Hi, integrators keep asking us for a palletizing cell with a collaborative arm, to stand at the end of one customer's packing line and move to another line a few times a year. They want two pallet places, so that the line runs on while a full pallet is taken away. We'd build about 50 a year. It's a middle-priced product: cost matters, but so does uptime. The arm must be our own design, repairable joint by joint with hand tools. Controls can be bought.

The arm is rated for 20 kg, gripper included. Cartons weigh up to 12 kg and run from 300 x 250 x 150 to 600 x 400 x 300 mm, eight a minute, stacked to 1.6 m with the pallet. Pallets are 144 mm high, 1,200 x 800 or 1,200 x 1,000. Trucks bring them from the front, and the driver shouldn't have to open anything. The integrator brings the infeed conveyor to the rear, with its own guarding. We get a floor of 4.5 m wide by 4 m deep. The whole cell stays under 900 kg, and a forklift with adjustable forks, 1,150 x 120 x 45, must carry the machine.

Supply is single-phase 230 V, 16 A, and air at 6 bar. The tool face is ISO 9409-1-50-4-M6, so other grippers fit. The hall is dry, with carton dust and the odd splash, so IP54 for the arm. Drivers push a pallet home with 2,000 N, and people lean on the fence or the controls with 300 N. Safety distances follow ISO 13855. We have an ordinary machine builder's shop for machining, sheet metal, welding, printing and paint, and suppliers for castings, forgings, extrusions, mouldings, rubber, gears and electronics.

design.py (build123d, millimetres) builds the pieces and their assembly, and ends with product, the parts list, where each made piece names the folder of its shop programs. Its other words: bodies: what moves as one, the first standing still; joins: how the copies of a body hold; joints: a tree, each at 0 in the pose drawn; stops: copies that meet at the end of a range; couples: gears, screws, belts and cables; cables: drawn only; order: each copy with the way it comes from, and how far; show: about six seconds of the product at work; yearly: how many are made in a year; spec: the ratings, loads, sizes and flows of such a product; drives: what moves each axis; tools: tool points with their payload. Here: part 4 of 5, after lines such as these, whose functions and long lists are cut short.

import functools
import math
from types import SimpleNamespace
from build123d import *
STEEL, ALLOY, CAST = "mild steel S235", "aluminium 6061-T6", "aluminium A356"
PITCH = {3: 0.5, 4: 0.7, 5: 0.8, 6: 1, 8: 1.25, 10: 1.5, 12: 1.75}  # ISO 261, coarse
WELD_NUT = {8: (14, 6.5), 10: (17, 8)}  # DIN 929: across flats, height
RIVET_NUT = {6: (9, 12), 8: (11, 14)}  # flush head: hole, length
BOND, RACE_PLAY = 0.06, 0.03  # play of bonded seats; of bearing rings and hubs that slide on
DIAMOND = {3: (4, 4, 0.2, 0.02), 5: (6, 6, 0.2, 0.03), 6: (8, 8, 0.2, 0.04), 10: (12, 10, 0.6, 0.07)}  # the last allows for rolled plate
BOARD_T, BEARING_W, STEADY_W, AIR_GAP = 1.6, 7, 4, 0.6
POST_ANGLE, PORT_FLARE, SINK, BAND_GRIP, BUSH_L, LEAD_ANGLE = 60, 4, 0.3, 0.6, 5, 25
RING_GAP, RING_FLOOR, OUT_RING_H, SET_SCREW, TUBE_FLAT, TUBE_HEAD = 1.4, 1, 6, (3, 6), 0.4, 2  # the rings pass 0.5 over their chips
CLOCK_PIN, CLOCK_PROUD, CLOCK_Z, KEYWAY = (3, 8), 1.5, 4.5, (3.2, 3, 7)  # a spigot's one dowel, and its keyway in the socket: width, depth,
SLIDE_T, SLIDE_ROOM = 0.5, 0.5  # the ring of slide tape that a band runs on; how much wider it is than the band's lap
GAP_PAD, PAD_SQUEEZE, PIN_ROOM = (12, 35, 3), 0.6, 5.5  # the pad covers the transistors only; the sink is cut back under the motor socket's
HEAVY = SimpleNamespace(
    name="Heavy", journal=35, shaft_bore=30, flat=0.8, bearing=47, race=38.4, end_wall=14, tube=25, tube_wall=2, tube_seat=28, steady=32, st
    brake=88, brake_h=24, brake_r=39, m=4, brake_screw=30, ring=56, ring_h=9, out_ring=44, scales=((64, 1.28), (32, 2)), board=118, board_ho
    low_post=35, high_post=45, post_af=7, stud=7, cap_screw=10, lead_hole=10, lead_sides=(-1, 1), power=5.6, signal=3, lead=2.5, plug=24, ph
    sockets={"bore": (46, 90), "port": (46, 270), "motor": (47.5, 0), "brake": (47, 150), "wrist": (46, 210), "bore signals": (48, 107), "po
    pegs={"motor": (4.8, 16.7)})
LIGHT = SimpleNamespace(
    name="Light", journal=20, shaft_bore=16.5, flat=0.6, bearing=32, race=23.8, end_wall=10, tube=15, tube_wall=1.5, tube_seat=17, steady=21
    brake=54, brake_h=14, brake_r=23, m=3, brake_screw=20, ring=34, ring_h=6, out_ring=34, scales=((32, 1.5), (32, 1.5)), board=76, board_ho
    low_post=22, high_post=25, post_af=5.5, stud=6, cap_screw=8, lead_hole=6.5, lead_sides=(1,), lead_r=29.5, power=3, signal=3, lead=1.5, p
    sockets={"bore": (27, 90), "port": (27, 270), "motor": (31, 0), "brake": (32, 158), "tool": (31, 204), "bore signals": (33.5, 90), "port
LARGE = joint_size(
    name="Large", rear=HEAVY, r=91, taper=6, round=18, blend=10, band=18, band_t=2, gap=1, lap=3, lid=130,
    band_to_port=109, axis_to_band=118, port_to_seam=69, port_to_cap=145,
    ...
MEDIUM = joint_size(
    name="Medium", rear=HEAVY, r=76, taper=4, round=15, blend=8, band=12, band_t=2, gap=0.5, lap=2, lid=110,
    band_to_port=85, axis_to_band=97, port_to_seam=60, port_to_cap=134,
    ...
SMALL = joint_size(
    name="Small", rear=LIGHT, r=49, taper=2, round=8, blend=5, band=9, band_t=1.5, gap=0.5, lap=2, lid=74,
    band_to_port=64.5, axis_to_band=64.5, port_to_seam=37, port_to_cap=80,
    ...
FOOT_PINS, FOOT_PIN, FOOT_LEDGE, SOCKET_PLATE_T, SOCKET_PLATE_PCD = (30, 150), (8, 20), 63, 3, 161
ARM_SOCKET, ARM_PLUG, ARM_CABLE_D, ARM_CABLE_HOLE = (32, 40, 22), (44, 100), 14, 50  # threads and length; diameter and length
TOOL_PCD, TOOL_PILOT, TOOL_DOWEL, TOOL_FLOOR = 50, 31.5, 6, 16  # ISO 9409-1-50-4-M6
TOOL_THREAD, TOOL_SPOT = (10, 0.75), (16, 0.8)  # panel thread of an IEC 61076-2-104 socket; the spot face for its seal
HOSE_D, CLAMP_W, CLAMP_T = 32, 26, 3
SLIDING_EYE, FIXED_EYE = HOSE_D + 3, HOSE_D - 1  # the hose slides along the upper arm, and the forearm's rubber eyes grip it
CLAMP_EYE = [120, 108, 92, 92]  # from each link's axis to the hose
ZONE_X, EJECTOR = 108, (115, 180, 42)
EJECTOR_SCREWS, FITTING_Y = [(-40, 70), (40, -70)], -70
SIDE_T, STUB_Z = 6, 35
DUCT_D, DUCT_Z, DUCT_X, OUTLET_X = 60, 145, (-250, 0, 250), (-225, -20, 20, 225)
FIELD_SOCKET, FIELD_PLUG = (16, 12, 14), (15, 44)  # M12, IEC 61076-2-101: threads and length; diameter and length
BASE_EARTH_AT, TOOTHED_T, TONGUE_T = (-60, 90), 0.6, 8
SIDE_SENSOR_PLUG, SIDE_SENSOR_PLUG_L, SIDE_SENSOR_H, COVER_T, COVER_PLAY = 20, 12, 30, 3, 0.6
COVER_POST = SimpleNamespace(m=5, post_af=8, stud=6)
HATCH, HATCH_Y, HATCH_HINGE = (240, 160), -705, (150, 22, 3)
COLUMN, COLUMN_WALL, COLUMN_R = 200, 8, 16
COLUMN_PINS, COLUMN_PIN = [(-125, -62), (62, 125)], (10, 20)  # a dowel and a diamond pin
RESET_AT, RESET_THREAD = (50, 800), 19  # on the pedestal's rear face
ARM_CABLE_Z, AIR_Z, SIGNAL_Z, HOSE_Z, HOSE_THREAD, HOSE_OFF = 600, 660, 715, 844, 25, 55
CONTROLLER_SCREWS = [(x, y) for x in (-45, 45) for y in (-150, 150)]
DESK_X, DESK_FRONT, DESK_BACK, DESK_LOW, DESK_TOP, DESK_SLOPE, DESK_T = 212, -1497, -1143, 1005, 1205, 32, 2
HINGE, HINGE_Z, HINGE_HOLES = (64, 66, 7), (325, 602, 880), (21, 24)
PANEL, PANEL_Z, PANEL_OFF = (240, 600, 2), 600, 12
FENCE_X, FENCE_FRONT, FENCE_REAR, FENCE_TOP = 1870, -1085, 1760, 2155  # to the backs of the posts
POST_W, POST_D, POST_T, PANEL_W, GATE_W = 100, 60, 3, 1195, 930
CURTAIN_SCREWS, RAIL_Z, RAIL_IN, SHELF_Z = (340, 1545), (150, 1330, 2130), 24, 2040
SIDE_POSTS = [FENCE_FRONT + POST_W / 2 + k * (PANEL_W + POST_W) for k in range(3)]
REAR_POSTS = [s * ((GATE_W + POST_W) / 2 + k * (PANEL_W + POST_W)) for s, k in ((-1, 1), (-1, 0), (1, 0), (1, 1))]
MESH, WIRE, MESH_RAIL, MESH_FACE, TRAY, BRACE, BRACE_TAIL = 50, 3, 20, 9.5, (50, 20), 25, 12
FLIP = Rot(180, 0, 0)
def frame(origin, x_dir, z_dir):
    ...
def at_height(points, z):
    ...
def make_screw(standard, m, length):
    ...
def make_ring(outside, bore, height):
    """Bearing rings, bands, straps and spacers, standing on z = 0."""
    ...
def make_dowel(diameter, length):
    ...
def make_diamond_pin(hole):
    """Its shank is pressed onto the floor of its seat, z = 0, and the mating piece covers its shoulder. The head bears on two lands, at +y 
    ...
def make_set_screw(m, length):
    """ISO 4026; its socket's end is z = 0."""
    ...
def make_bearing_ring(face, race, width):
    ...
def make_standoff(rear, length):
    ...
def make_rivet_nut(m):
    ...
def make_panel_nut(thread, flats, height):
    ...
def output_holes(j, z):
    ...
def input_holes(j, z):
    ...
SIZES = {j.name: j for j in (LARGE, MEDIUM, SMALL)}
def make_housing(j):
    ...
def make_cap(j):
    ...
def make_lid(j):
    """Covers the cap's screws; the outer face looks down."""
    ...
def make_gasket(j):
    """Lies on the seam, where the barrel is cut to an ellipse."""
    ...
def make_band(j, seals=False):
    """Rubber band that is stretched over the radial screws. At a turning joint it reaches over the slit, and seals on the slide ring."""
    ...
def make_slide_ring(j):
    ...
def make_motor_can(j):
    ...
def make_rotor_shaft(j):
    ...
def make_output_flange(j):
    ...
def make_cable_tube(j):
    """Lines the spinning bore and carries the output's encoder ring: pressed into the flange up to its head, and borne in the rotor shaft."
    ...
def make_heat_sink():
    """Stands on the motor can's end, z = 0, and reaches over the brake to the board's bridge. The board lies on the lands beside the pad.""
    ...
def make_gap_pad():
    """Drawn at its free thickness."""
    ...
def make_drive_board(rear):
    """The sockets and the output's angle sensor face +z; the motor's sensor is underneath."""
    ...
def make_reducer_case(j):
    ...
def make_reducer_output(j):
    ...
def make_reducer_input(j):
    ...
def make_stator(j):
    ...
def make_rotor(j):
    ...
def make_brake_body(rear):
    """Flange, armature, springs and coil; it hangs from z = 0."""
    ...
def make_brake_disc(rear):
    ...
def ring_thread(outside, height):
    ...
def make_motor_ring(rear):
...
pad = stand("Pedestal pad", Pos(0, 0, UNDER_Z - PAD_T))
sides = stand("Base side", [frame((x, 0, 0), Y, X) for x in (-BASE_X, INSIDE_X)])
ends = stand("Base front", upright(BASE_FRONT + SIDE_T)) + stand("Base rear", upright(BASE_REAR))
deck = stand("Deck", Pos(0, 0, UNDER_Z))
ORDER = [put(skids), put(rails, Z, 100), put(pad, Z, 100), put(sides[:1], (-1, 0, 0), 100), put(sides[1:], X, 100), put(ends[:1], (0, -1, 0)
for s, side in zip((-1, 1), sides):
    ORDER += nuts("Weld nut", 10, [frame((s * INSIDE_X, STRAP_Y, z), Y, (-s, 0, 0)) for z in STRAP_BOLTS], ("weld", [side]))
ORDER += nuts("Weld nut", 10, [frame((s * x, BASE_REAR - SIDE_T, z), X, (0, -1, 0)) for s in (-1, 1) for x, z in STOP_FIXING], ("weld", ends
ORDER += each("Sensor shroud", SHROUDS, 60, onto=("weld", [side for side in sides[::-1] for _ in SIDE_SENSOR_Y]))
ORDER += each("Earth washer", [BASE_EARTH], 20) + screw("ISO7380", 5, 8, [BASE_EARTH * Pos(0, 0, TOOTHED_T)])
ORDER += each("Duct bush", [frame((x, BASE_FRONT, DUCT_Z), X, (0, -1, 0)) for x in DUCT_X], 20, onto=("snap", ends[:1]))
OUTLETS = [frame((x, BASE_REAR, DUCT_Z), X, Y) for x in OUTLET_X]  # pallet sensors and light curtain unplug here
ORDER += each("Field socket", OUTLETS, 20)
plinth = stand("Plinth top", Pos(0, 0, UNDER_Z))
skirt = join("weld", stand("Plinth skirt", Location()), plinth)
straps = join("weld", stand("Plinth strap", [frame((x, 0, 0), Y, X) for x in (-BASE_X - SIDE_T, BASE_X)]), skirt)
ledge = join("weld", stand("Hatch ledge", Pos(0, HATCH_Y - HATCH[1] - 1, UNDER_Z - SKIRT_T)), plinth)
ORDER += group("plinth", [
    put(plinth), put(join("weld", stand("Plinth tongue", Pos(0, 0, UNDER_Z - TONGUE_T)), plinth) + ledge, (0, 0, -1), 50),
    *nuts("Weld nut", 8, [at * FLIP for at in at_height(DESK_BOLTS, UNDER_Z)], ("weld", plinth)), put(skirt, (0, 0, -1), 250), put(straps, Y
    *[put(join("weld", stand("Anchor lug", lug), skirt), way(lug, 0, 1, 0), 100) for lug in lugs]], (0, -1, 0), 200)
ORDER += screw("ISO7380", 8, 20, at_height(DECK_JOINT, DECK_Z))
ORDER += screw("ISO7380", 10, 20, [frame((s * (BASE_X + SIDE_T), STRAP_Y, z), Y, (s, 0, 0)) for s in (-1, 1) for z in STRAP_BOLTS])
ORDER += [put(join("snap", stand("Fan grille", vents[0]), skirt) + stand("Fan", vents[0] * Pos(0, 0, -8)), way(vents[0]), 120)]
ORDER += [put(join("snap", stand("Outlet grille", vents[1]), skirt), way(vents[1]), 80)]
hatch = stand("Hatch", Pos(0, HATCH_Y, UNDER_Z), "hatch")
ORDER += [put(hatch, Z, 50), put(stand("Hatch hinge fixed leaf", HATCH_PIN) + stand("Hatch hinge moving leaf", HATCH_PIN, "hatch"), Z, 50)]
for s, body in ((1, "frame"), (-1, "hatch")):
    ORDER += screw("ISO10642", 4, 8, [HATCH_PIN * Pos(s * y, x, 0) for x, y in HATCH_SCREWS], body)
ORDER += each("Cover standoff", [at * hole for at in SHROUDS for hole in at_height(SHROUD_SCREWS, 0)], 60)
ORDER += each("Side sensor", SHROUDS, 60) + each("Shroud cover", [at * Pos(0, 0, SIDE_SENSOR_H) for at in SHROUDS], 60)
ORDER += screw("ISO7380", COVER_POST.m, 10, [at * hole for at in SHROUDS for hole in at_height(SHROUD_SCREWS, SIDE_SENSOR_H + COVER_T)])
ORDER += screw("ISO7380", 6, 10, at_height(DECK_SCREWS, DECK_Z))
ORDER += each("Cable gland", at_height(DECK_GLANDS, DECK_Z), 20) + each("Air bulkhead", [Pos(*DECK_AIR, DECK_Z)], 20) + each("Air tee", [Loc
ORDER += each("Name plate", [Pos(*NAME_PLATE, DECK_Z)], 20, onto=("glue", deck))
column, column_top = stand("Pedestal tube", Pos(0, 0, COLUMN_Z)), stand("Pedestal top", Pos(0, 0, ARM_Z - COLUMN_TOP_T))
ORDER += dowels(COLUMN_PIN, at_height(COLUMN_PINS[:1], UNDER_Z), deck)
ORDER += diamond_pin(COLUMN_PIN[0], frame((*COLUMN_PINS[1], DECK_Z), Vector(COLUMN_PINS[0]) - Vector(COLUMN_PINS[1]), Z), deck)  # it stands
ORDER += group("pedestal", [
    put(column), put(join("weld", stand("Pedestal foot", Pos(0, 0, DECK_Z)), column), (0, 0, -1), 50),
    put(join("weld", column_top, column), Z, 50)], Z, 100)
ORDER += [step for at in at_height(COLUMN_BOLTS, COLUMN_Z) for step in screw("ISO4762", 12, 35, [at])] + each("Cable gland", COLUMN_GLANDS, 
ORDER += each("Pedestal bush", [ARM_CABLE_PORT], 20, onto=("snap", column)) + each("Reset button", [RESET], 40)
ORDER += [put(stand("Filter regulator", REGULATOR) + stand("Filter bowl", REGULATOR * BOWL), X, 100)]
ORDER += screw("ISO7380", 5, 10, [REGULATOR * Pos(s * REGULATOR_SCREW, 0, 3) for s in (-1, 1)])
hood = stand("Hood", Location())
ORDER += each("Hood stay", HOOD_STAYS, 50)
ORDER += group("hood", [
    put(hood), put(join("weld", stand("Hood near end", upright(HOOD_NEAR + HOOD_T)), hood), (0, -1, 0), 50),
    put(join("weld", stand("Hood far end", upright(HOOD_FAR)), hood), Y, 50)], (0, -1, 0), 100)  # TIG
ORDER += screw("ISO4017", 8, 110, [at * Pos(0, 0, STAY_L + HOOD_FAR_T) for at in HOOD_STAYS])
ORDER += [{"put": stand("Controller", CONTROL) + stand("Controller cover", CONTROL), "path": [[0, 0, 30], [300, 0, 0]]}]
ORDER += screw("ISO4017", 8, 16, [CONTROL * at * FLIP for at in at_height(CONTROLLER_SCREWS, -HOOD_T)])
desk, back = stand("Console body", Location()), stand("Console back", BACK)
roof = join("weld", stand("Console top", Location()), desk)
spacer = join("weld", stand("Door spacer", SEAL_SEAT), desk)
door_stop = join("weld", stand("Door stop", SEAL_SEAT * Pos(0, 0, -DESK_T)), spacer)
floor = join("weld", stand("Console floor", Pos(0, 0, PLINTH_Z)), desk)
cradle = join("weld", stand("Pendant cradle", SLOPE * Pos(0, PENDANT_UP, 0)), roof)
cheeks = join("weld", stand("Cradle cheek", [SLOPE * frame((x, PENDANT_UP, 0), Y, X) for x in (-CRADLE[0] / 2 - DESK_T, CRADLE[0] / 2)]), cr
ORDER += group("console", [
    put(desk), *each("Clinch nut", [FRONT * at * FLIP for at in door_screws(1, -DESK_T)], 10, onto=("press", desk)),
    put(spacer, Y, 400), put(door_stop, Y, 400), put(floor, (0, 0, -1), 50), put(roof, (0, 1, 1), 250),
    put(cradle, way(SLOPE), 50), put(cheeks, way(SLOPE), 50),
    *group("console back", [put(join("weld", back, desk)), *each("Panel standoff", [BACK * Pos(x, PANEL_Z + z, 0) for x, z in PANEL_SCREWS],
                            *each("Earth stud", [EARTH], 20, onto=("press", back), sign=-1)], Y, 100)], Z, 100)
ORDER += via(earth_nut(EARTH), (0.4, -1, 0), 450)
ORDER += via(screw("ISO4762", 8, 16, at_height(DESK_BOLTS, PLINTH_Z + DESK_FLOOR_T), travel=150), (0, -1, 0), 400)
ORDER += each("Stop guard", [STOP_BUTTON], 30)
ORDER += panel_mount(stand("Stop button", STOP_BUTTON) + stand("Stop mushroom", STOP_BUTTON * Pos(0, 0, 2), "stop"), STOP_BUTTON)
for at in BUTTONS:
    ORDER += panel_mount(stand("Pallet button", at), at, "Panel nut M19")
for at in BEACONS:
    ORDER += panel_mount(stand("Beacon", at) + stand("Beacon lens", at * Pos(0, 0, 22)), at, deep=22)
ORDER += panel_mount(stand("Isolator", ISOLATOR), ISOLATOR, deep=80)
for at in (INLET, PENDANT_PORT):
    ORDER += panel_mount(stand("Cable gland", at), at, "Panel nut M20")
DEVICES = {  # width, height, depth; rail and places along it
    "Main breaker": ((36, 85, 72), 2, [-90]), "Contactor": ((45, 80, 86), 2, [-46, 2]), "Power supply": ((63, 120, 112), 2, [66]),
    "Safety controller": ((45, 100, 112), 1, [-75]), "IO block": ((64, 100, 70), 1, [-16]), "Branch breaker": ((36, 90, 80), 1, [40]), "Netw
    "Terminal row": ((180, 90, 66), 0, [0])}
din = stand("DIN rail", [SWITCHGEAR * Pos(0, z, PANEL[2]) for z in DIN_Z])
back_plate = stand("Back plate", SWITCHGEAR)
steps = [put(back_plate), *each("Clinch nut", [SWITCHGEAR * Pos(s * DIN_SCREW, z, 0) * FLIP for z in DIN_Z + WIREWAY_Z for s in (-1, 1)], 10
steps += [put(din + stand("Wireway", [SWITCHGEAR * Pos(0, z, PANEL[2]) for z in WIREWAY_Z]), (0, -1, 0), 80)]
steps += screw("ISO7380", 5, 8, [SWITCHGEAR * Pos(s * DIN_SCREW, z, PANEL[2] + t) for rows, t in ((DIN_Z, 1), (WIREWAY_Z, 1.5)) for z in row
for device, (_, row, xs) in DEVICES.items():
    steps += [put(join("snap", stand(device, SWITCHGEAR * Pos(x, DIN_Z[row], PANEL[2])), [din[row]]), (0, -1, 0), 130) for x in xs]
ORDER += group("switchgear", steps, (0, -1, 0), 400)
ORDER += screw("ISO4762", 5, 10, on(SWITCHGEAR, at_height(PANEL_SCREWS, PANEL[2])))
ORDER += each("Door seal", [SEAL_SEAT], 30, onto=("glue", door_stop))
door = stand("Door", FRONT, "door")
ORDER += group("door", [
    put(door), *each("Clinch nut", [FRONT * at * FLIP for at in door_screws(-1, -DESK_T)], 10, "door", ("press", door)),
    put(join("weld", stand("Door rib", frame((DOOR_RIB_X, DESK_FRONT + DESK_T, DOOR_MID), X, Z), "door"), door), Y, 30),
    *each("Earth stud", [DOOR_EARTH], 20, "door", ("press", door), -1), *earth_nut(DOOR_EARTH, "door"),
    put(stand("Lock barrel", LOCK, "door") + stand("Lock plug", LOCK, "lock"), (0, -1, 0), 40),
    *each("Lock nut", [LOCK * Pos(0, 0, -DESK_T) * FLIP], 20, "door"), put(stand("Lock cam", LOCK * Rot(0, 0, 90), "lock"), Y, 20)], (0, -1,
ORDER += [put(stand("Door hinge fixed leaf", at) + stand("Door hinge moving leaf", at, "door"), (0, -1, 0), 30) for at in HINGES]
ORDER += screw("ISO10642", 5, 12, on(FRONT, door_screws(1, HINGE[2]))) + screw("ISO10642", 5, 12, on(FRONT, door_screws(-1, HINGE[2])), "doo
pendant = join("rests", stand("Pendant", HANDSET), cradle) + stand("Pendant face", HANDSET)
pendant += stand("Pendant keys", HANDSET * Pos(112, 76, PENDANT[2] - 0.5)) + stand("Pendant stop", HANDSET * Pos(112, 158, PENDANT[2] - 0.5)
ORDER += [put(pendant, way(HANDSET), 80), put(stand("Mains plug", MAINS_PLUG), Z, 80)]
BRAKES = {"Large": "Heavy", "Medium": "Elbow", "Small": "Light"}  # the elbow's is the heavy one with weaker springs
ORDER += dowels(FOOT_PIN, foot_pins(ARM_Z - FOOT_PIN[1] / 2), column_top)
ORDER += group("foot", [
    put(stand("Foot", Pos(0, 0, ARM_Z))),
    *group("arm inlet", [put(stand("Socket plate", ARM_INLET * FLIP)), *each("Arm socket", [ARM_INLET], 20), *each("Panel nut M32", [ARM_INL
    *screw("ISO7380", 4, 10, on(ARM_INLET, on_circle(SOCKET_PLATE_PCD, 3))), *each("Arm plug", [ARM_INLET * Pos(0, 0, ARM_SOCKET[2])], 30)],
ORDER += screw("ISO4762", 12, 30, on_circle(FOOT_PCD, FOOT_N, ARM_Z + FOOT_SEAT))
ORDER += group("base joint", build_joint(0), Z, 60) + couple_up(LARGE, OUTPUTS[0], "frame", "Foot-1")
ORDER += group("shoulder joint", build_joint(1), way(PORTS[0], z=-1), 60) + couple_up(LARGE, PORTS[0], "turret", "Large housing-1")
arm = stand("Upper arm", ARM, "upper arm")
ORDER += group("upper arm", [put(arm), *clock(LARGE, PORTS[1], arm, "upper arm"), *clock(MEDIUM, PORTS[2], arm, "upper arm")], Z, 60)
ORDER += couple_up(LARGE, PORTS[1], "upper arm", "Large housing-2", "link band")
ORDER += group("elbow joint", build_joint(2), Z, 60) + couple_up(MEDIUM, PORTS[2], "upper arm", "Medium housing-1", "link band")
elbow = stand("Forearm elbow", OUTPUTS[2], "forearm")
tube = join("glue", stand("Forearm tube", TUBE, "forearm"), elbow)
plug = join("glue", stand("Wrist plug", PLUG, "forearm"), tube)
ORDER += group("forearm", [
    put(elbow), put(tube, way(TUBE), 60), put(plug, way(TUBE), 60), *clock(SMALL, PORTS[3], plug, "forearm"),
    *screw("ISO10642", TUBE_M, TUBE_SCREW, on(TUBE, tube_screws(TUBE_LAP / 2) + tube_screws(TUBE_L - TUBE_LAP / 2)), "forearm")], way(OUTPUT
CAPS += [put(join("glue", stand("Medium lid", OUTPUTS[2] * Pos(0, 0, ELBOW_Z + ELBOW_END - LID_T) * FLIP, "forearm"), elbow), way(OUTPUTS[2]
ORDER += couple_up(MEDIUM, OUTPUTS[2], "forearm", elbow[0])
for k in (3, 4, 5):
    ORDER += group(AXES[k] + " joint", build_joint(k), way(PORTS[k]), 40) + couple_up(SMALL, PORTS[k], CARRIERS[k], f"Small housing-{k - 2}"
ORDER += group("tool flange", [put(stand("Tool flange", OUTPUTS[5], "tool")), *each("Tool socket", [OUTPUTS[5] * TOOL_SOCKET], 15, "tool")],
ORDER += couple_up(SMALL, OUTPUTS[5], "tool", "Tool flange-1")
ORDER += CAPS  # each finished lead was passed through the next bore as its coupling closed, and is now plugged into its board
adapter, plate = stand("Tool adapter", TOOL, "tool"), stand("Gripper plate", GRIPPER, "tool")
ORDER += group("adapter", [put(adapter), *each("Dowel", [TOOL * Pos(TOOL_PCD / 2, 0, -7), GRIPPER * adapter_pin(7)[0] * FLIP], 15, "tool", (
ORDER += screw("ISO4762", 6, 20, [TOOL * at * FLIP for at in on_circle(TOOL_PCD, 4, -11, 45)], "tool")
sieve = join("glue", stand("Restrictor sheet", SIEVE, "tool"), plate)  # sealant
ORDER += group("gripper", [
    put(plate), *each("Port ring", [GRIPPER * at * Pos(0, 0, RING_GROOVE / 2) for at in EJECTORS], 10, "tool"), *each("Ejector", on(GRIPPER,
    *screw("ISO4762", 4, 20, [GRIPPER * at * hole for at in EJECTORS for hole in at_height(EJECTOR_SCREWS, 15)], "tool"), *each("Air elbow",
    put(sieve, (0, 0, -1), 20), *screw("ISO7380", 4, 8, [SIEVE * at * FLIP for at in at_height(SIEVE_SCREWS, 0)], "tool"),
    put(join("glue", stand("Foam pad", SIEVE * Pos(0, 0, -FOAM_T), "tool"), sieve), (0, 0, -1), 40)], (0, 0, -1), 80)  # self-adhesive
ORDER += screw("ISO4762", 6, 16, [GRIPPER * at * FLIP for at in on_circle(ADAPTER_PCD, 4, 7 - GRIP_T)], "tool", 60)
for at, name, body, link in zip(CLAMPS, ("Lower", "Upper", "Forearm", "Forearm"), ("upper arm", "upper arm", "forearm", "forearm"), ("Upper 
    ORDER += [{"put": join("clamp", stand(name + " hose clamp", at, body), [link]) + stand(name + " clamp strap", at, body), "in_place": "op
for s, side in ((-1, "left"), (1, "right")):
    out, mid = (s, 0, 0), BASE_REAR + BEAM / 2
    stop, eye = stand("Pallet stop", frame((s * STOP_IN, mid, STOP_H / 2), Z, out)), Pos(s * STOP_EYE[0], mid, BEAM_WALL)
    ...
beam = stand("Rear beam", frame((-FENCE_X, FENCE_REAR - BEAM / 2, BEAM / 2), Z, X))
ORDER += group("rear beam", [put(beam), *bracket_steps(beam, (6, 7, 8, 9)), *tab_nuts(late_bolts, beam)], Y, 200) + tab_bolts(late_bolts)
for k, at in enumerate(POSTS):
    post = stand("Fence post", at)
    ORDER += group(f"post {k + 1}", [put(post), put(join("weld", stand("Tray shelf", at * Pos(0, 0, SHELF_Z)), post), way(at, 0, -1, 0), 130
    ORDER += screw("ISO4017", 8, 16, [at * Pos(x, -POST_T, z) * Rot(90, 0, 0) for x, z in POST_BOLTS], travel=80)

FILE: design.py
for k in (0, 1, 3, 4, 6, 7, 8):
    kind, width = ("Gate", GATE_W) if k == 7 else ("Fence", PANEL_W)  # the narrow panel is a fixed guard too: only tools take it out
    at = Pos((POSTS[k + 1].position - POSTS[k].position) / 2) * POSTS[k] * Pos(0, -RAIL_IN, 0)
    panel = stand(kind + " mesh", at * Pos(0, MESH_FACE, (RAIL_Z[0] + RAIL_Z[2]) / 2) * ACROSS)
    panel += join("weld", stand(kind + " rail", [at * Location((0, 0, z), (0, 90, 0)) for z in RAIL_Z]), panel[:1])
    ORDER += [put(panel, way(at, 0, 1, 0), 150)]
    ORDER += via(screw("ISO4017", 8, 16, [at * Location((s * (width / 2 + POST_T), 0, z), (0, s * 90, 0)) for s in (-1, 1) for z in RAIL_Z]), way(at, 0, -1, 0), 150)
for piece, k in (("Light curtain", 0), ("Light curtain", 3), ("Post trunking", 7)):
    ORDER += [put(stand(piece, POSTS[k]), way(POSTS[k], 0, -1, 0), 80)] + screw("ISO7380", 5, 12, [POSTS[k] * Pos(0, 0, z) * ACROSS for z in CURTAIN_SCREWS])
ORDER += [put(stand(piece, at * Pos(0, SHELF_HOLE, SHELF_Z + POST_T)), Z, 40) for piece, at in (("Side tray", POSTS[1]), ("Side tray", POSTS[4]), ("Rear tray", Pos(0, FENCE_REAR, 0)))]
ORDER += screw("ISO7380", 6, 12, [at * Pos(0, SHELF_HOLE, SHELF_Z + POST_T + 1) for at in POSTS]) + nuts("Lock nut", 6, [at * Pos(0, SHELF_HOLE, SHELF_Z) * FLIP for at in POSTS])
for s, (a, b) in zip((1, -1), BRACE_ENDS):
    along = (b - a).normalized()
    brace = stand("Brace", frame(a - along * BRACE_TAIL - (0, 0, BRACE / 2), Vector(Z).cross(along), along))
    ORDER += group(brace[0] + " with nuts", [put(brace), *nuts("Rivet nut", 6, [Pos(end - (0, 0, RIVET_NUT[6][1])) for end in (a, b)], ("crimp", brace))], (s, -1, 0), 150)
    ORDER += screw("ISO7380", 6, 12, [Pos(end + (0, 0, POST_T)) for end in (a, b)])
ORDER += each("Field plug", [at * Pos(0, 0, FIELD_SOCKET[2]) for at in OUTLETS], 20)


def copies(piece, part):
    return [place * part for place in PLACES[piece]]


def screws(piece):
    return copies(piece, make_screw(*SCREWS[piece]))


if __name__ == "__main__":
    assembly = Compound(children=[
        *copies("Skid", make_skid()),  # Skid
        *copies("Base rail", make_base_rail()),  # Base rail
        *copies("Pedestal pad", make_pedestal_pad()),  # Pedestal pad
        *copies("Base side", make_base_side()),  # Base side
        *copies("Base front", make_base_front()),  # Base front
        *copies("Base rear", make_base_rear()),  # Base rear
        *copies("Deck", make_deck()),  # Deck
        *copies("Weld nut M10", make_panel_nut(10, *WELD_NUT[10])),  # Weld nut M10
        *copies("Earth washer", make_ring(10, 5.3, TOOTHED_T)),  # Earth washer
        *copies("Duct bush", make_cable_bush(DUCT_D, SIDE_T)),  # Duct bush
        *copies("Field socket", make_panel_socket(*FIELD_SOCKET, 19, 12)),  # Field socket
        *copies("Field plug", make_cable_plug(*FIELD_PLUG, FIELD_SOCKET[1], 8)),  # Field plug
        *copies("Plinth top", make_plinth_top()),  # Plinth top
        *copies("Plinth skirt", make_plinth_skirt()),  # Plinth skirt
        *copies("Plinth strap", make_plinth_strap()),  # Plinth strap
        *copies("Hatch ledge", make_hatch_ledge()),  # Hatch ledge
        *copies("Plinth tongue", make_plinth_tongue()),  # Plinth tongue
        *copies("Weld nut M8", make_panel_nut(8, *WELD_NUT[8])),  # Weld nut M8
        *copies("Anchor lug", make_anchor_lug()),  # Anchor lug
        *copies("Fan grille", make_vent(46)),  # Fan grille
        *copies("Fan", make_fan()),  # Fan
        *copies("Outlet grille", make_vent(20)),  # Outlet grille
        *copies("Hatch", make_hatch()),  # Hatch
        *copies("Hatch hinge fixed leaf", make_hinge_leaf(*HATCH_HINGE, [(y, x) for x, y in HATCH_SCREWS], 4, True)),  # Hatch hinge fixed leaf
        *copies("Hatch hinge moving leaf", make_hinge_leaf(*HATCH_HINGE, [(y, x) for x, y in HATCH_SCREWS], 4, False)),  # Hatch hinge moving leaf
        *copies("Side sensor", make_side_sensor()),  # Side sensor
        *copies("Sensor shroud", make_sensor_shroud()),  # Sensor shroud
        *copies("Cover standoff", make_standoff(COVER_POST, SIDE_SENSOR_H)),  # Cover standoff
        *copies("Shroud cover", make_shroud_cover()),  # Shroud cover
        *copies("Cable gland", make_gland(20)),  # Cable gland
        *copies("Air bulkhead", make_air_bulkhead()),  # Air bulkhead
        *copies("Air tee", make_air_tee()),  # Air tee
        *copies("Name plate", make_name_plate()),  # Name plate
        *copies("Pedestal tube", make_pedestal_tube()),  # Pedestal tube
        *copies("Pedestal foot", make_pedestal_foot()),  # Pedestal foot
        *copies("Pedestal top", make_pedestal_top()),  # Pedestal top
        *copies("Dowel 10x20", make_dowel(*COLUMN_PIN)),  # Dowel 10x20
        *copies("Diamond pin 10", make_diamond_pin(COLUMN_PIN[0])),  # Diamond pin 10
        *copies("Pedestal bush", make_cable_bush(ARM_CABLE_HOLE, COLUMN_WALL)),  # Pedestal bush
        *copies("Hose elbow", make_hose_elbow()),  # Hose elbow
        *copies("Reset button", make_push_button()),  # Reset button
        *copies("Filter regulator", make_regulator()),  # Filter regulator
        *copies("Filter bowl", make_filter_bowl()),  # Filter bowl
        *copies("Hood", make_hood()),  # Hood
        *copies("Hood stay", make_hood_stay()),  # Hood stay
        *copies("Hood near end", make_hood_end(far=False)),  # Hood near end
        *copies("Hood far end", make_hood_end(far=True)),  # Hood far end
        *copies("Controller", make_controller()),  # Controller
        *copies("Controller cover", make_controller_cover()),  # Controller cover
        *copies("Console body", make_console_body()),  # Console body
        *copies("Console back", make_console_back()),  # Console back
        *copies("Console top", make_console_top()),  # Console top
        *copies("Door spacer", make_door_spacer()),  # Door spacer
        *copies("Door stop", make_door_stop()),  # Door stop
        *copies("Console floor", make_console_floor()),  # Console floor
        *copies("Clinch nut", make_clinch_nut()),  # Clinch nut
        *copies("Pendant cradle", make_cradle()),  # Pendant cradle
        *copies("Cradle cheek", make_cradle_cheek()),  # Cradle cheek
        *copies("Panel standoff", make_ring(STANDOFF_HOLE, 5, DESK_T + PANEL_OFF)),  # Panel standoff
        *copies("Earth stud", make_earth_stud()),  # Earth stud
        *copies("Earth nut", make_panel_nut(5, 8, 4.7)),  # Earth nut
        *copies("Stop guard", make_stop_guard()),  # Stop guard
        *copies("Stop button", make_stop_body()),  # Stop button
        *copies("Stop mushroom", make_mushroom(40)),  # Stop mushroom
        *copies("Panel nut M22", make_panel_nut(22, 27, 4)),  # Panel nut M22
        *copies("Pallet button", make_push_button()),  # Pallet button
        *copies("Panel nut M19", make_panel_nut(19, 22, 4)),  # Panel nut M19
        *copies("Beacon", make_beacon_body()),  # Beacon
        *copies("Beacon lens", make_ring(66, 20, 88)),  # Beacon lens
        *copies("Isolator", make_isolator()),  # Isolator
        *copies("Panel nut M20", make_panel_nut(20, 26, 4)),  # Panel nut M20
        *copies("DIN rail", make_din_rail()),  # DIN rail
        *copies("Back plate", make_back_plate()),  # Back plate
        *copies("Wireway", make_wireway()),  # Wireway
        *copies("Main breaker", make_rail_device(*DEVICES["Main breaker"][0])),  # Main breaker
        *copies("Contactor", make_rail_device(*DEVICES["Contactor"][0])),  # Contactor
        *copies("Power supply", make_rail_device(*DEVICES["Power supply"][0])),  # Power supply
        *copies("Safety controller", make_rail_device(*DEVICES["Safety controller"][0])),  # Safety controller
        *copies("IO block", make_rail_device(*DEVICES["IO block"][0])),  # IO block
        *copies("Branch breaker", make_rail_device(*DEVICES["Branch breaker"][0])),  # Branch breaker
        *copies("Network switch", make_rail_device(*DEVICES["Network switch"][0])),  # Network switch
        *copies("Terminal row", make_rail_device(*DEVICES["Terminal row"][0])),  # Terminal row
        *copies("Door seal", make_door_seal()),  # Door seal
        *copies("Door", make_door()),  # Door
        *copies("Door rib", make_door_rib()),  # Door rib
        *copies("Lock barrel", make_lock_barrel()),  # Lock barrel
        *copies("Lock plug", make_lock_plug()),  # Lock plug
        *copies("Lock nut", make_panel_nut(19, 22, 3)),  # Lock nut
        *copies("Lock cam", make_lock_cam()),  # Lock cam
        *copies("Door hinge fixed leaf", make_hinge_leaf(HINGE[1], HINGE[0] / 2, HINGE[2], HINGE_SCREWS, 5, True)),  # Door hinge fixed leaf
        *copies("Door hinge moving leaf", make_hinge_leaf(HINGE[1], HINGE[0] / 2, HINGE[2], HINGE_SCREWS, 5, False)),  # Door hinge moving leaf
        *copies("Pendant", make_pendant()),  # Pendant
        *copies("Pendant face", make_pendant_face()),  # Pendant face
        *copies("Pendant keys", make_pendant_keys()),  # Pendant keys
        *copies("Pendant stop", make_pendant_stop()),  # Pendant stop
        *copies("Mains plug", make_mains_plug()),  # Mains plug
        *copies("Foot", make_foot()),  # Foot
        *copies("Dowel 8x20", make_dowel(*FOOT_PIN)),  # Dowel 8x20
        *copies("Socket plate", make_socket_plate()),  # Socket plate
        *copies("Arm socket", make_panel_socket(*ARM_SOCKET, 46, 12)),  # Arm socket
        *copies("Panel nut M32", make_panel_nut(ARM_SOCKET[0], 36, 4)),  # Panel nut M32
        *copies("Arm plug", make_cable_plug(*ARM_PLUG, ARM_SOCKET[1], 14)),  # Arm plug
        *copies("Large reducer case", make_reducer_case(LARGE)),  # Large reducer case
        *copies("Large reducer output", make_reducer_output(LARGE)),  # Large reducer output
        *copies("Large reducer input", make_reducer_input(LARGE)),  # Large reducer input
        *copies("Large rotor shaft", make_rotor_shaft(LARGE)),  # Large rotor shaft
        *copies("Large motor can", make_motor_can(LARGE)),  # Large motor can
        *copies("Large stator", make_stator(LARGE)),  # Large stator
        *copies("Large rotor", make_rotor(LARGE)),  # Large rotor
        *copies("Heavy bearing inner ring", make_bearing_ring(HEAVY.journal, HEAVY.race, BEARING_W)),  # Heavy bearing inner ring
        *copies("Heavy bearing outer ring", make_bearing_ring(HEAVY.bearing, HEAVY.race, BEARING_W)),  # Heavy bearing outer ring
        *copies("Heavy tube bearing inner ring", make_bearing_ring(HEAVY.tube, HEAVY.steady_race, STEADY_W)),  # Heavy tube bearing inner ring
        *copies("Heavy tube bearing outer ring", make_bearing_ring(HEAVY.steady, HEAVY.steady_race, STEADY_W)),  # Heavy tube bearing outer ring
        *copies("Heavy brake", make_brake_body(HEAVY)),  # Heavy brake
        *copies("Heavy brake disc", make_brake_disc(HEAVY)),  # Heavy brake disc
        *copies("Large output flange", make_output_flange(LARGE)),  # Large output flange
        *copies("Large cable tube", make_cable_tube(LARGE)),  # Large cable tube
        *copies("Large housing", make_housing(LARGE)),  # Large housing
        *copies("Large cap", make_cap(LARGE)),  # Large cap
        *copies("Large lid", make_lid(LARGE)),  # Large lid
        *copies("Heavy lead bush", make_ring(HEAVY.lead_hole - BOND, HEAVY.lead_hole - 1, BUSH_L)),  # Heavy lead bush
        *copies("Heavy motor ring", make_motor_ring(HEAVY)),  # Heavy motor ring
        *copies("Heavy output ring", make_output_ring(HEAVY)),  # Heavy output ring
        *copies("Set screw M3x6", make_set_screw(*SET_SCREW)),  # Set screw M3x6
        *copies("Heat sink", make_heat_sink()),  # Heat sink
        *copies("Gap pad", make_gap_pad()),  # Gap pad
        *copies("Heavy low standoff", make_standoff(HEAVY, HEAVY.low_post)),  # Heavy low standoff
        *copies("Heavy drive board", make_drive_board(HEAVY)),  # Heavy drive board
        *copies("Heavy high standoff", make_standoff(HEAVY, HEAVY.high_post)),  # Heavy high standoff

        *copies("Large gasket", make_gasket(LARGE)),  # Large gasket
        *copies("Dowel 6x20", make_dowel(*LARGE.key)),  # Dowel 6x20
        *copies("Dowel 3x8", make_dowel(*CLOCK_PIN)),  # Dowel 3x8
        *copies("Diamond pin 6", make_diamond_pin(LARGE.key[0])),  # Diamond pin 6
        *copies("Large slide ring", make_slide_ring(LARGE)),  # Large slide ring
        *copies("Large band", make_band(LARGE, seals=True)),  # Large band
        *copies("Large link band", make_band(LARGE)),  # Large link band
        *copies("Upper arm", make_upper_arm()),  # Upper arm
        *copies("Medium reducer case", make_reducer_case(MEDIUM)),  # Medium reducer case
        *copies("Medium reducer output", make_reducer_output(MEDIUM)),  # Medium reducer output
        *copies("Medium reducer input", make_reducer_input(MEDIUM)),  # Medium reducer input
        *copies("Medium rotor shaft", make_rotor_shaft(MEDIUM)),  # Medium rotor shaft
        *copies("Medium motor can", make_motor_can(MEDIUM)),  # Medium motor can
        *copies("Medium stator", make_stator(MEDIUM)),  # Medium stator
        *copies("Medium rotor", make_rotor(MEDIUM)),  # Medium rotor
        *copies("Elbow brake", make_brake_body(HEAVY)),  # Elbow brake
        *copies("Elbow brake disc", make_brake_disc(HEAVY)),  # Elbow brake disc
        *copies("Medium output flange", make_output_flange(MEDIUM)),  # Medium output flange
        *copies("Medium cable tube", make_cable_tube(MEDIUM)),  # Medium cable tube
        *copies("Medium housing", make_housing(MEDIUM)),  # Medium housing
        *copies("Medium cap", make_cap(MEDIUM)),  # Medium cap
        *copies("Medium lid", make_lid(MEDIUM)),  # Medium lid
        *copies("Medium gasket", make_gasket(MEDIUM)),  # Medium gasket
        *copies("Dowel 5x16", make_dowel(*MEDIUM.key)),  # Dowel 5x16
        *copies("Diamond pin 5", make_diamond_pin(MEDIUM.key[0])),  # Diamond pin 5
        *copies("Medium slide ring", make_slide_ring(MEDIUM)),  # Medium slide ring
        *copies("Medium band", make_band(MEDIUM, seals=True)),  # Medium band
        *copies("Medium link band", make_band(MEDIUM)),  # Medium link band
        *copies("Forearm elbow", make_elbow()),  # Forearm elbow
        *copies("Forearm tube", make_forearm_tube()),  # Forearm tube
        *copies("Wrist plug", make_wrist_plug()),  # Wrist plug
        *copies("Small reducer case", make_reducer_case(SMALL)),  # Small reducer case
        *copies("Small reducer output", make_reducer_output(SMALL)),  # Small reducer output
        *copies("Small reducer input", make_reducer_input(SMALL)),  # Small reducer input
        *copies("Small rotor shaft", make_rotor_shaft(SMALL)),  # Small rotor shaft
        *copies("Small motor can", make_motor_can(SMALL)),  # Small motor can
        *copies("Small stator", make_stator(SMALL)),  # Small stator
        *copies("Small rotor", make_rotor(SMALL)),  # Small rotor
        *copies("Light bearing inner ring", make_ring(LIGHT.race, LIGHT.journal, BEARING_W)),  # Light bearing inner ring
        *copies("Light bearing outer ring", make_ring(LIGHT.bearing, LIGHT.race, BEARING_W)),  # Light bearing outer ring
        *copies("Light tube bearing inner ring", make_bearing_ring(LIGHT.tube, LIGHT.steady_race, STEADY_W)),  # Light tube bearing inner ring
        *copies("Light tube bearing outer ring", make_bearing_ring(LIGHT.steady, LIGHT.steady_race, STEADY_W)),  # Light tube bearing outer ring
        *copies("Light brake", make_brake_body(LIGHT)),  # Light brake
        *copies("Light brake disc", make_brake_disc(LIGHT)),  # Light brake disc
        *copies("Small output flange", make_output_flange(SMALL)),  # Small output flange
        *copies("Small cable tube", make_cable_tube(SMALL)),  # Small cable tube
        *copies("Small housing", make_housing(SMALL)),  # Small housing
        *copies("Small cap", make_cap(SMALL)),  # Small cap
        *copies("Small lid", make_lid(SMALL)),  # Small lid
        *copies("Light lead bush", make_ring(LIGHT.lead_hole - BOND, LIGHT.lead_hole - 1, BUSH_L)),  # Light lead bush
        *copies("Light motor ring", make_motor_ring(LIGHT)),  # Light motor ring
        *copies("Light output ring", make_output_ring(LIGHT)),  # Light output ring
        *copies("Light low standoff", make_standoff(LIGHT, LIGHT.low_post)),  # Light low standoff
        *copies("Light drive board", make_drive_board(LIGHT)),  # Light drive board
        *copies("Light high standoff", make_standoff(LIGHT, LIGHT.high_post)),  # Light high standoff
        *copies("Small gasket", make_gasket(SMALL)),  # Small gasket
        *copies("Small white band", make_band(SMALL)),  # Small white band
        *copies("Dowel 3x10", make_dowel(*SMALL.key)),  # Dowel 3x10
        *copies("Diamond pin 3", make_diamond_pin(SMALL.key[0])),  # Diamond pin 3
        *copies("Small slide ring", make_slide_ring(SMALL)),  # Small slide ring
        *copies("Small band", make_band(SMALL, seals=True)),  # Small band
        *copies("Tool flange", make_tool_flange()),  # Tool flange
        *copies("Tool socket", make_tool_socket()),  # Tool socket
        *copies("Tool adapter", make_adapter()),  # Tool adapter
        *copies("Gripper plate", make_gripper_plate()),  # Gripper plate
        *copies("Dowel", make_dowel(TOOL_DOWEL, 14)),  # Dowel
        *copies("Restrictor sheet", make_restrictor_sheet()),  # Restrictor sheet
        *copies("Port ring", make_port_ring()),  # Port ring
        *copies("Ejector", make_ejector()),  # Ejector
        *copies("Air elbow", make_air_elbow()),  # Air elbow
        *copies("Foam pad", make_foam_pad()),  # Foam pad
        *copies("Lower hose clamp", make_hose_clamp(CLAMP_D[0], CLAMP_EYE[0], SLIDING_EYE)),  # Lower hose clamp
        *copies("Lower clamp strap", make_clamp_strap(CLAMP_D[0])),  # Lower clamp strap
        *copies("Upper hose clamp", make_hose_clamp(CLAMP_D[1], CLAMP_EYE[1], SLIDING_EYE)),  # Upper hose clamp
        *copies("Upper clamp strap", make_clamp_strap(CLAMP_D[1])),  # Upper clamp strap
        *copies("Forearm hose clamp", make_hose_clamp(CLAMP_D[2], CLAMP_EYE[2], FIXED_EYE)),  # Forearm hose clamp
        *copies("Forearm clamp strap", make_clamp_strap(CLAMP_D[2])),  # Forearm clamp strap
        *copies("Pallet stop", make_pallet_stop()),  # Pallet stop
        *copies("Stop cap", make_stop_cap()),  # Stop cap
        *copies("Stop sleeve", make_stop_sleeve()),  # Stop sleeve
        *copies("Pallet sensor", make_pallet_sensor()),  # Pallet sensor
        *copies("Cross tube", make_cross_tube()),  # Cross tube
        *copies("Tie tube", make_tie_tube()),  # Tie tube
        *copies("Upstand", make_upstand()),  # Upstand
        *copies("Beam tab", make_beam_tab()),  # Beam tab
        *copies("Side beam", make_side_beam()),  # Side beam
        *copies("Post bracket", make_post_bracket()),  # Post bracket
        *copies("Fence lug", make_fence_lug()),  # Fence lug
        *copies("Post bar", make_post_bar()),  # Post bar
        *copies("Rivet nut M8", make_rivet_nut(8)),  # Rivet nut M8
        *copies("Rear beam", make_rear_beam()),  # Rear beam
        *copies("Fence post", make_post()),  # Fence post
        *copies("Tray shelf", make_tray_shelf()),  # Tray shelf
        *copies("Fence mesh", make_mesh(PANEL_W)),  # Fence mesh
        *copies("Fence rail", make_mesh_rail(PANEL_W)),  # Fence rail
        *copies("Gate mesh", make_mesh(GATE_W)),  # Gate mesh
        *copies("Gate rail", make_mesh_rail(GATE_W)),  # Gate rail
        *copies("Light curtain", make_light_curtain()),  # Light curtain
        *copies("Post trunking", make_post_trunking()),  # Post trunking
        *copies("Side tray", make_cable_tray(3 * POST_W + 2 * PANEL_W, [y - SIDE_POSTS[1] for y in SIDE_POSTS])),  # Side tray
        *copies("Rear tray", make_cable_tray(2 * REAR_POSTS[-1] + POST_W, REAR_POSTS)),  # Rear tray
        *copies("Lock nut M6", make_panel_nut(6, 10, 6)),  # Lock nut M6
        *copies("Brace", make_brace()),  # Brace
        *copies("Rivet nut M6", make_rivet_nut(6)),  # Rivet nut M6
        *screws("Sunk screw M3x10"),  # Sunk screw M3x10
        *screws("Sunk screw M4x8"),  # Sunk screw M4x8
        *screws("Sunk screw M4x10"),  # Sunk screw M4x10
        *screws("Sunk screw M4x14"),  # Sunk screw M4x14
        *screws("Sunk screw M5x12"),  # Sunk screw M5x12
        *screws("Sunk screw M6x16"),  # Sunk screw M6x16
        *screws("Bolt M8x16"),  # Bolt M8x16
        *screws("Bolt M8x20"),  # Bolt M8x20
        *screws("Bolt M8x110"),  # Bolt M8x110
        *screws("Bolt M10x65"),  # Bolt M10x65
        *screws("Cap screw M3x8"),  # Cap screw M3x8
        *screws("Cap screw M3x10"),  # Cap screw M3x10
        *screws("Cap screw M3x16"),  # Cap screw M3x16
        *screws("Cap screw M3x20"),  # Cap screw M3x20
        *screws("Cap screw M4x10"),  # Cap screw M4x10
        *screws("Cap screw M4x12"),  # Cap screw M4x12
        *screws("Cap screw M4x20"),  # Cap screw M4x20
        *screws("Cap screw M4x30"),  # Cap screw M4x30
        *screws("Cap screw M5x10"),  # Cap screw M5x10
        *screws("Cap screw M5x16"),  # Cap screw M5x16
        *screws("Cap screw M5x25"),  # Cap screw M5x25
        *screws("Cap screw M6x16"),  # Cap screw M6x16
        *screws("Cap screw M6x20"),  # Cap screw M6x20
        *screws("Cap screw M6x30"),  # Cap screw M6x30
        *screws("Cap screw M8x16"),  # Cap screw M8x16
        *screws("Cap screw M12x30"),  # Cap screw M12x30
        *screws("Cap screw M12x35"),  # Cap screw M12x35
        *screws("Button screw M4x8"),  # Button screw M4x8
        *screws("Button screw M4x10"),  # Button screw M4x10
        *screws("Button screw M5x8"),  # Button screw M5x8
        *screws("Button screw M5x10"),  # Button screw M5x10
        *screws("Button screw M5x12"),  # Button screw M5x12
        *screws("Button screw M6x10"),  # Button screw M6x10
        *screws("Button screw M6x12"),  # Button screw M6x12
        *screws("Button screw M8x20"),  # Button screw M8x20
        *screws("Button screw M10x20"),  # Button screw M10x20
        *screws("Button screw M10x60"),  # Button screw M10x60
    ])

# ================================================================ the product
BLACK, YELLOW, GREY, WHITE = "#1b1b1d paint", "#f4c20d paint", "#b7babd paint", "#f1f1ee paint"
PIECES = {piece: {"bought": f"{standard} M{m}x{length}", "finish": "blackened steel" if m == 12 else "zinc steel"} for piece, (standard, m, length) in SCREWS.items()}


def made(material, finish, *pieces):
    PIECES.update({piece: {"folder": piece.lower().replace(" ", "_"), "material": material, "finish": finish} for piece in pieces})


def bought(piece, name, finish, material, grams, threads=()):
    PIECES[piece] = {"bought": name, "finish": finish, "material": material, "grams": grams, **({"threads": list(threads)} if threads else {})}


def thread(places, d, depth, male=False, pitch=None):
    return [{"male": male, "d": d, "pitch": pitch or PITCH[d], "from": spot(at), "to": spot(at, z=-depth)} for at in places]


HERE = [Location()]
made(STEEL, BLACK, "Skid", "Base rail", "Pedestal pad", "Base side", "Base front", "Base rear", "Deck", "Plinth top", "Plinth skirt", "Plinth strap", "Plinth tongue", "Anchor lug", "Hatch", "Hatch ledge",
     "Pedestal tube", "Pedestal foot", "Pedestal top", "Hood stay", "Console body", "Console top", "Console back", "Console floor", "Door spacer", "Door stop", "Door", "Door rib", "Pendant cradle", "Cradle cheek",
     "Pallet stop", "Stop sleeve", "Stop cap", "Cross tube", "Tie tube", "Upstand", "Beam tab", "Side beam", "Rear beam", "Post bracket", "Post bar", "Fence lug", "Brace", "Sensor shroud", "Shroud cover")
made(STEEL, YELLOW, "Fence post", "Tray shelf")
made("stainless steel 304", "brushed stainless steel", "Hood", "Hood near end", "Hood far end")
made("galvanised steel DX51D", "zinc steel", "Back plate")
made("aluminium 5052-H32", "aluminium", "Name plate", "Restrictor sheet", "Socket plate")
made("foam", "black foam", "Foam pad")
made(CAST, GREY, "Large housing", "Medium housing", "Upper arm")
made(CAST, WHITE, "Small housing", "Forearm elbow")
made(ALLOY, GREY, "Foot")
made(ALLOY, WHITE, "Forearm tube", "Wrist plug", "Tool flange")
made(ALLOY, "#1d4f9c anodised aluminium", "Tool adapter")
made(ALLOY, "aluminium", "Gripper plate", "Heat sink")
made("ABS", "#f1f1ee plastic", "Large cap", "Medium cap")
made("ABS", "#b7babd plastic", "Small cap")
made("PA12", WHITE, "Large lid", "Medium lid")
made("PA12", GREY, "Small lid")

# Reducer: frame size, ratio, highest mean and repeated peak torque (N m), grams of case, output and input.
# Motor: torque all day (N m), speed at 48 V, current (A), grams of stator and rotor; its drive stops at the reducer's peak, 54, 41 and 12 A.
# Brake: N m and watts; through the ratio it holds the stretched arm and stays under the reducer's peak.
# Stretched level with 20 kg the shoulder bears up to 690 N m: the motor holds that all day, and the reducer as a part of its cycle.
EFFICIENCY = 0.75
RATINGS = {
    "Large": ((40, 160, 586, 841, (5000, 1540, 660)), (5.8, 3200, 45, (1230, 510)), (5, 12)),
    "Medium": ((32, 120, 281, 459, (2900, 900, 380)), (3.4, 3000, 27, (680, 290)), (3.5, 10)),
    "Small": ((20, 100, 64, 107, (880, 276, 120)), (1.25, 3000, 10, (290, 110)), (1, 6))}
for j in SIZES.values():
    (size, ratio, rated, peak, grams), (torque, rpm, amps, iron), (holding, watts) = RATINGS[j.name]
    made(ALLOY, "aluminium", j.name + " motor can", j.name + " cable tube")
    made("aluminium 7075-T6", "aluminium", j.name + " output flange")
    made("steel C45", "blackened steel", j.name + " rotor shaft")
    made("foam", "black foam", j.name + " gasket")  # closed-cell sponge rubber
    made("rubber EPDM", "#1c2a86 rubber", j.name + " band")
    reducer = f"strain wave reducer, high-torque hollow unit {size} with crossed roller bearing, {ratio} to 1, sealed, mean {rated} N m, peak {peak} N m"
    bought(j.name + " reducer case", reducer, "grey steel", "alloy steel", grams[0])
    bought(j.name + " reducer output", reducer, "bright steel", "bearing steel", grams[1], thread(output_holes(j, j.out_z), j.out_m, 2 * j.out_m))
    bought(j.name + " reducer input", reducer, "bright steel", "alloy steel", grams[2], thread([at * FLIP for at in input_holes(j, j.in_z)], j.rear.m, j.in_screw - j.in_web + 1))
    motor = f"frameless torque motor {j.stator} x {j.stack}, 48 V {amps} A, {torque} N m, {rpm} rpm"
    bought(j.name + " stator", motor, "copper", "laminated steel and copper", iron[0])
    bought(j.name + " rotor", motor, "nickel", "steel ring with neodymium magnets", iron[1])
    brake = f"spring-applied brake {holding} N m, 24 V {watts} W, flat, bore {j.rear.journal}"
    bought(BRAKES[j.name] + " brake", brake, "zinc steel", "steel", 620 if j.rear is HEAVY else 150)
    bought(BRAKES[j.name] + " brake disc", brake, "black", "steel hub with linings", 90 if j.rear is HEAVY else 25)
    bought(j.name + " slide ring", f"polyamide slide tape {SLIDE_T} x {j.skirt_z - j.slide_z:g}, self-adhesive", "white plastic", "PA6", round(j.r * j.lap / 240, 1))
made("rubber EPDM", "#1c2a86 rubber", "Large link band", "Medium link band")
made("rubber EPDM", "white rubber", "Small white band")
for rear, bearing, steady, grams in ((HEAVY, "ball bearing 6807-2RS, 35 x 47 x 7", "ball bearing 6705-2RS, 25 x 32 x 4", (10, 20, 2.5, 4.5, 100, 46)),
                                     (LIGHT, "BEARING 6804", "ball bearing 6702-2RS, 15 x 21 x 4", (7, 11, 1.5, 2, 27, 33))):
    made("FR4", "green", rear.name + " drive board")
    bought(rear.name + " bearing inner ring", bearing, "ground steel", "bearing steel", grams[0])
    bought(rear.name + " bearing outer ring", bearing, "ground steel", "bearing steel", grams[1])
    bought(rear.name + " tube bearing inner ring", steady, "ground steel", "bearing steel", grams[2])
    bought(rear.name + " tube bearing outer ring", steady, "ground steel", "bearing steel", grams[3])
    bought(rear.name + " lead bush", f"grommet sleeve {rear.lead_hole} x {BUSH_L}, glass silk and silicone", "white rubber", "silicone", 0.1)
    for name, outside, height, shaft, (pairs, pole), mass in zip(("motor", "output"), (rear.ring, rear.out_ring), (rear.ring_h, OUT_RING_H), (rear.journal, rear.tube), rear.scales, grams[4:]):
        bought(f"{rear.name} {name} ring", f"absolute magnetic encoder ring {outside}, bore {shaft}, two tracks of {pairs} and {pairs - 1} pole pairs, poles {pole} wide, 18 bit", "black", "steel with a magnetised face", mass,
               thread([ring_thread(outside, height)], SET_SCREW[0], (outside - shaft) / 2))
    for name, length in (("low", rear.low_post), ("high", rear.high_post)):
        bought(f"{rear.name} {name} standoff", f"male-female hexagon standoff M{rear.m} x {length}", "brass", "brass", round(length * rear.post_af ** 2 / 150, 1), thread(HERE, rear.m, rear.stud, True) + thread([Pos(0, 0, length)], rear.m, 8))

bought("Gap pad", "thermal gap pad {} x {} x {}, soft, insulating, 6 W/m K".format(*GAP_PAD), "grey rubber", "silicone", 4)
bought("Cover standoff", f"male-female hexagon standoff M{COVER_POST.m} x {SIDE_SENSOR_H}", "zinc steel", "steel", 13, thread(HERE, COVER_POST.m, COVER_POST.stud, True) + thread([Pos(0, 0, SIDE_SENSOR_H)], COVER_POST.m, 8))
bought("Door seal", "hollow sponge seal 8 x 7, EPDM, self-adhesive", "black foam", "foam", 25)
bought("Tool socket", "circular connector M8 A, 4 pins, front mount M10 x 0.75, 30 V 4 A", "nickel", "brass", 8, thread(HERE, TOOL_THREAD[0], 9, True, TOOL_THREAD[1]))
for kind, name, (panel, coupling, length), pitch, grip, grams in (("Arm", "M40, 2 x 70 A, earth and 6 x 8 A", ARM_SOCKET, 1.5, 14, (130, 300)), ("Field", "M12 A, 8 pins, 30 V 2 A", FIELD_SOCKET, 1, 8, (25, 18))):
    bought(kind + " socket", f"circular connector {name}, panel socket", "nickel", "brass", grams[0], thread(HERE, panel, 12, True, 1.5) + thread([Pos(0, 0, length)], coupling, length - 4, True, pitch))
    bought(kind + " plug", f"circular connector {name}, cable plug", "nickel", "zinc", grams[1], thread(HERE, coupling, grip, pitch=pitch))
PIECES.update({"Dowel {}x{}".format(*size): {"bought": "ISO2338 {}x{}".format(*size)} for size in (COLUMN_PIN, FOOT_PIN, CLOCK_PIN, LARGE.key, MEDIUM.key, SMALL.key)})
for hole, (shank, seat, _, play) in DIAMOND.items():
    bought(f"Diamond pin {hole}", f"diamond locating pin, head {hole - play:g}, shank {shank} m6, hardened and ground", "ground steel", "alloy steel", round(seat * shank ** 2 / 160 + hole ** 3 / 280, 1))
PIECES.update({"Dowel": {"bought": "ISO2338 6x14"}, "Set screw M3x6": {"bought": "ISO4026 M3x6"}, "Clinch nut": {"bought": "CLINCH M5"}, "Panel standoff": {"bought": "STANDOFF M5x14"},
               "Earth stud": {"bought": "STUD M5x15"}, "Earth nut": {"bought": "ISO4032 M5"}})
bought("Port ring", "O-ring 20 x 2, NBR", "black rubber", "rubber NBR", 0.3)
bought("Ejector", "multi-stage vacuum ejector, normally open, with blow-off valve and vacuum switch on RS-485, 24 V, 6 bar, 60 l/min at -0.5 bar", "black plastic", "PA6-GF30", 620, thread([Pos(0, FITTING_Y, EJECTOR[2])], 10, 10, pitch=1))
bought("Air elbow", "push-in elbow M10 x 1, 8 mm tube, 10 bar", "nickel", "brass", 24, thread(HERE, 10, 7, True, 1))
for name, diameter, kind in zip(("Lower", "Upper", "Forearm"), CLAMP_D, ("sliding", "sliding", "fixed")):
    clamp = f"rubber hose holder with a {kind} eye and a steel band clip, for a {diameter} mm arm and {HOSE_D} mm hose"
    bought(name + " hose clamp", clamp, "black rubber", "rubber EPDM", round(0.45 * diameter))
    bought(name + " clamp strap", clamp, "stainless steel", "stainless steel 304", round(0.25 * diameter))
    PIECES[name + " clamp strap"]["flexible"] = True
for piece, name, finish, grams in (("Fan grille", "filter fan 150, 24 V 5 W", "#e4e4e0 plastic", 160), ("Fan", "filter fan 150, 24 V 5 W", "black plastic", 260), ("Outlet grille", "outlet filter 150", "#e4e4e0 plastic", 150)):
    bought(piece, name, finish, "ABS", grams)
for leaf in ("fixed", "moving"):
    bought(f"Hatch hinge {leaf} leaf", "butt hinge 150 x 44, stainless", "stainless steel", "stainless steel 304", 80)
    bought(f"Door hinge {leaf} leaf", "surface hinge 66 x 64, 180 degrees", "black paint", "zinc", 70)
bought("Side sensor", "photoelectric pallet sensor, four beams with background suppression, 24 V 3 W", "#c4c6c4 plastic", "PA6", 300)
bought("Cable gland", "cable gland M20 x 1.5, nylon, IP68", "black plastic", "PA6", 13, thread(HERE, 20, 9, True, 1.5))
for piece, hole, grams in (("Duct bush", DUCT_D, 6), ("Pedestal bush", ARM_CABLE_HOLE, 6)):
    bought(piece, f"snap-in grommet bush for a {hole} mm hole, nylon", "black plastic", "PA66", grams)
for m, (flats, height) in WELD_NUT.items():
    bought(f"Weld nut M{m}", f"hexagon weld nut DIN 929 M{m}", "black paint", "steel", m - 2, thread([Pos(0, 0, height)], m, height))
for m, (_, length) in RIVET_NUT.items():
    bought(f"Rivet nut M{m}", f"knurled rivet nut M{m}, flush head", "zinc steel", "steel", m - 2, thread([Pos(0, 0, length)], m, length))
bought("Lock nut M6", "nylon-insert lock nut DIN 985 M6", "zinc steel", "steel", 2.4, thread([Pos(0, 0, 6)], 6, 6))
bought("Earth washer", "toothed lock washer DIN 6798 A 5.3", "zinc steel", "spring steel", 0.3)
bought("Hose elbow", "conduit elbow M25 x 1.5, for a 32 mm hose", "black plastic", "PA6", 45, thread(HERE, HOSE_THREAD, 12, True, 1.5))
bought("Mains plug", "industrial mains plug IEC 60309, 230 V 16 A, 2P + E", "#2a55c8 plastic", "PA6", 130)
bought("Air bulkhead", "push-in bulkhead fitting M16 x 1.5, 10 mm tube", "nickel", "brass", 40, thread(HERE, 16, 9, True, 1.5))
bought("Air tee", "push-in tee M16 x 1.5 for 10 mm tube; each port shuts when its tube is out", "#2a55c8 plastic", "PBT", 60, thread(HERE, 16, 9, True, 1.5))
REGULATOR_NAME = "filter regulator G1/4 with gauge, bracket and push-in ports, 10 bar"
bought("Filter regulator", REGULATOR_NAME, "black paint", "aluminium", 380, thread([BOWL], 32, 9, pitch=1.5))
bought("Filter bowl", REGULATOR_NAME, "#e8e8e8 plastic", "PC", 40, thread(HERE, 32, 8, True, 1.5))
CONTROL_NAME = "robot controller, 230 V to 48 V, 2000 W, 3000 W peak, fused, with brake resistor, two safety processors (PL d, category 3), two-channel stop inputs and standstill outputs, IP54"
bought("Controller", CONTROL_NAME, "#d4d6d8 paint", "sheet steel", 14500, thread([at * FLIP for at in at_height(CONTROLLER_SCREWS, 0)], 8, 18))
bought("Controller cover", CONTROL_NAME, "white plastic", "ABS", 600)
bought("Stop guard", "guard collar for a 22 mm stop button", "#f4c20d plastic", "PA6", 20)
bought("Stop button", "guarded mushroom emergency stop, 22 mm hole, latching, 24 V, two NC contacts", "black plastic", "PA6", 42, thread(HERE, 22, 14, True, 1.5))
bought("Stop mushroom", "guarded mushroom emergency stop, 22 mm hole, latching, 24 V, two NC contacts", "red plastic", "PA6", 14)
for piece in ("Pallet button", "Reset button"):
    bought(piece, "push button 19 mm, stainless, 24 V 1 NO", "stainless steel", "stainless steel 304", 25, thread(HERE, RESET_THREAD, 14, True, 1))
bought("Beacon", "LED signal beacon 66 mm, 24 V 3 W", "black plastic", "PC", 160, thread(HERE, 22, 14, True, 1.5))
bought("Beacon lens", "LED signal beacon 66 mm, 24 V 3 W", "white plastic", "PC", 60)
bought("Isolator", "main switch, 2 poles, 230 V 25 A", "red plastic", "PA6", 150, thread(HERE, 22, 14, True, 1.5))
for piece, d, pitch in (("Panel nut M32", 32, 1.5), ("Panel nut M22", 22, 1.5), ("Panel nut M20", 20, 1.5), ("Panel nut M19", 19, 1)):
    bought(piece, f"panel nut M{d} x {pitch}", "nickel", "brass", 6, thread([Pos(0, 0, 4)], d, 4, pitch=pitch))
LOCK_NAME = "cam lock 19 x 16, cranked cam 34, 2 keys"
bought("Lock barrel", LOCK_NAME, "chrome", "zinc", 18, thread(HERE, 19, 16, True, 1))
bought("Lock plug", LOCK_NAME, "nickel", "zinc", 30)
bought("Lock cam", LOCK_NAME, "zinc steel", "steel", 10)
bought("Lock nut", LOCK_NAME, "zinc steel", "steel", 3, thread([Pos(0, 0, 3)], 19, 3, pitch=1))
for piece, finish, grams in (("Pendant", "#27408f plastic", 800), ("Pendant face", "#141a24 plastic", 250), ("Pendant keys", "#4a4e55 plastic", 10), ("Pendant stop", "red plastic", 20)):
    bought(piece, "teach pendant, 10 inch touch screen, with stop button, 24 V 12 W", finish, "PC-ABS", grams)
bought("DIN rail", "top-hat rail EN 60715 35 x 7.5 x 220", "zinc steel", "steel", 75)
bought("Wireway", "slotted wiring duct 40 x 60 x 220", "grey plastic", "PVC", 70)
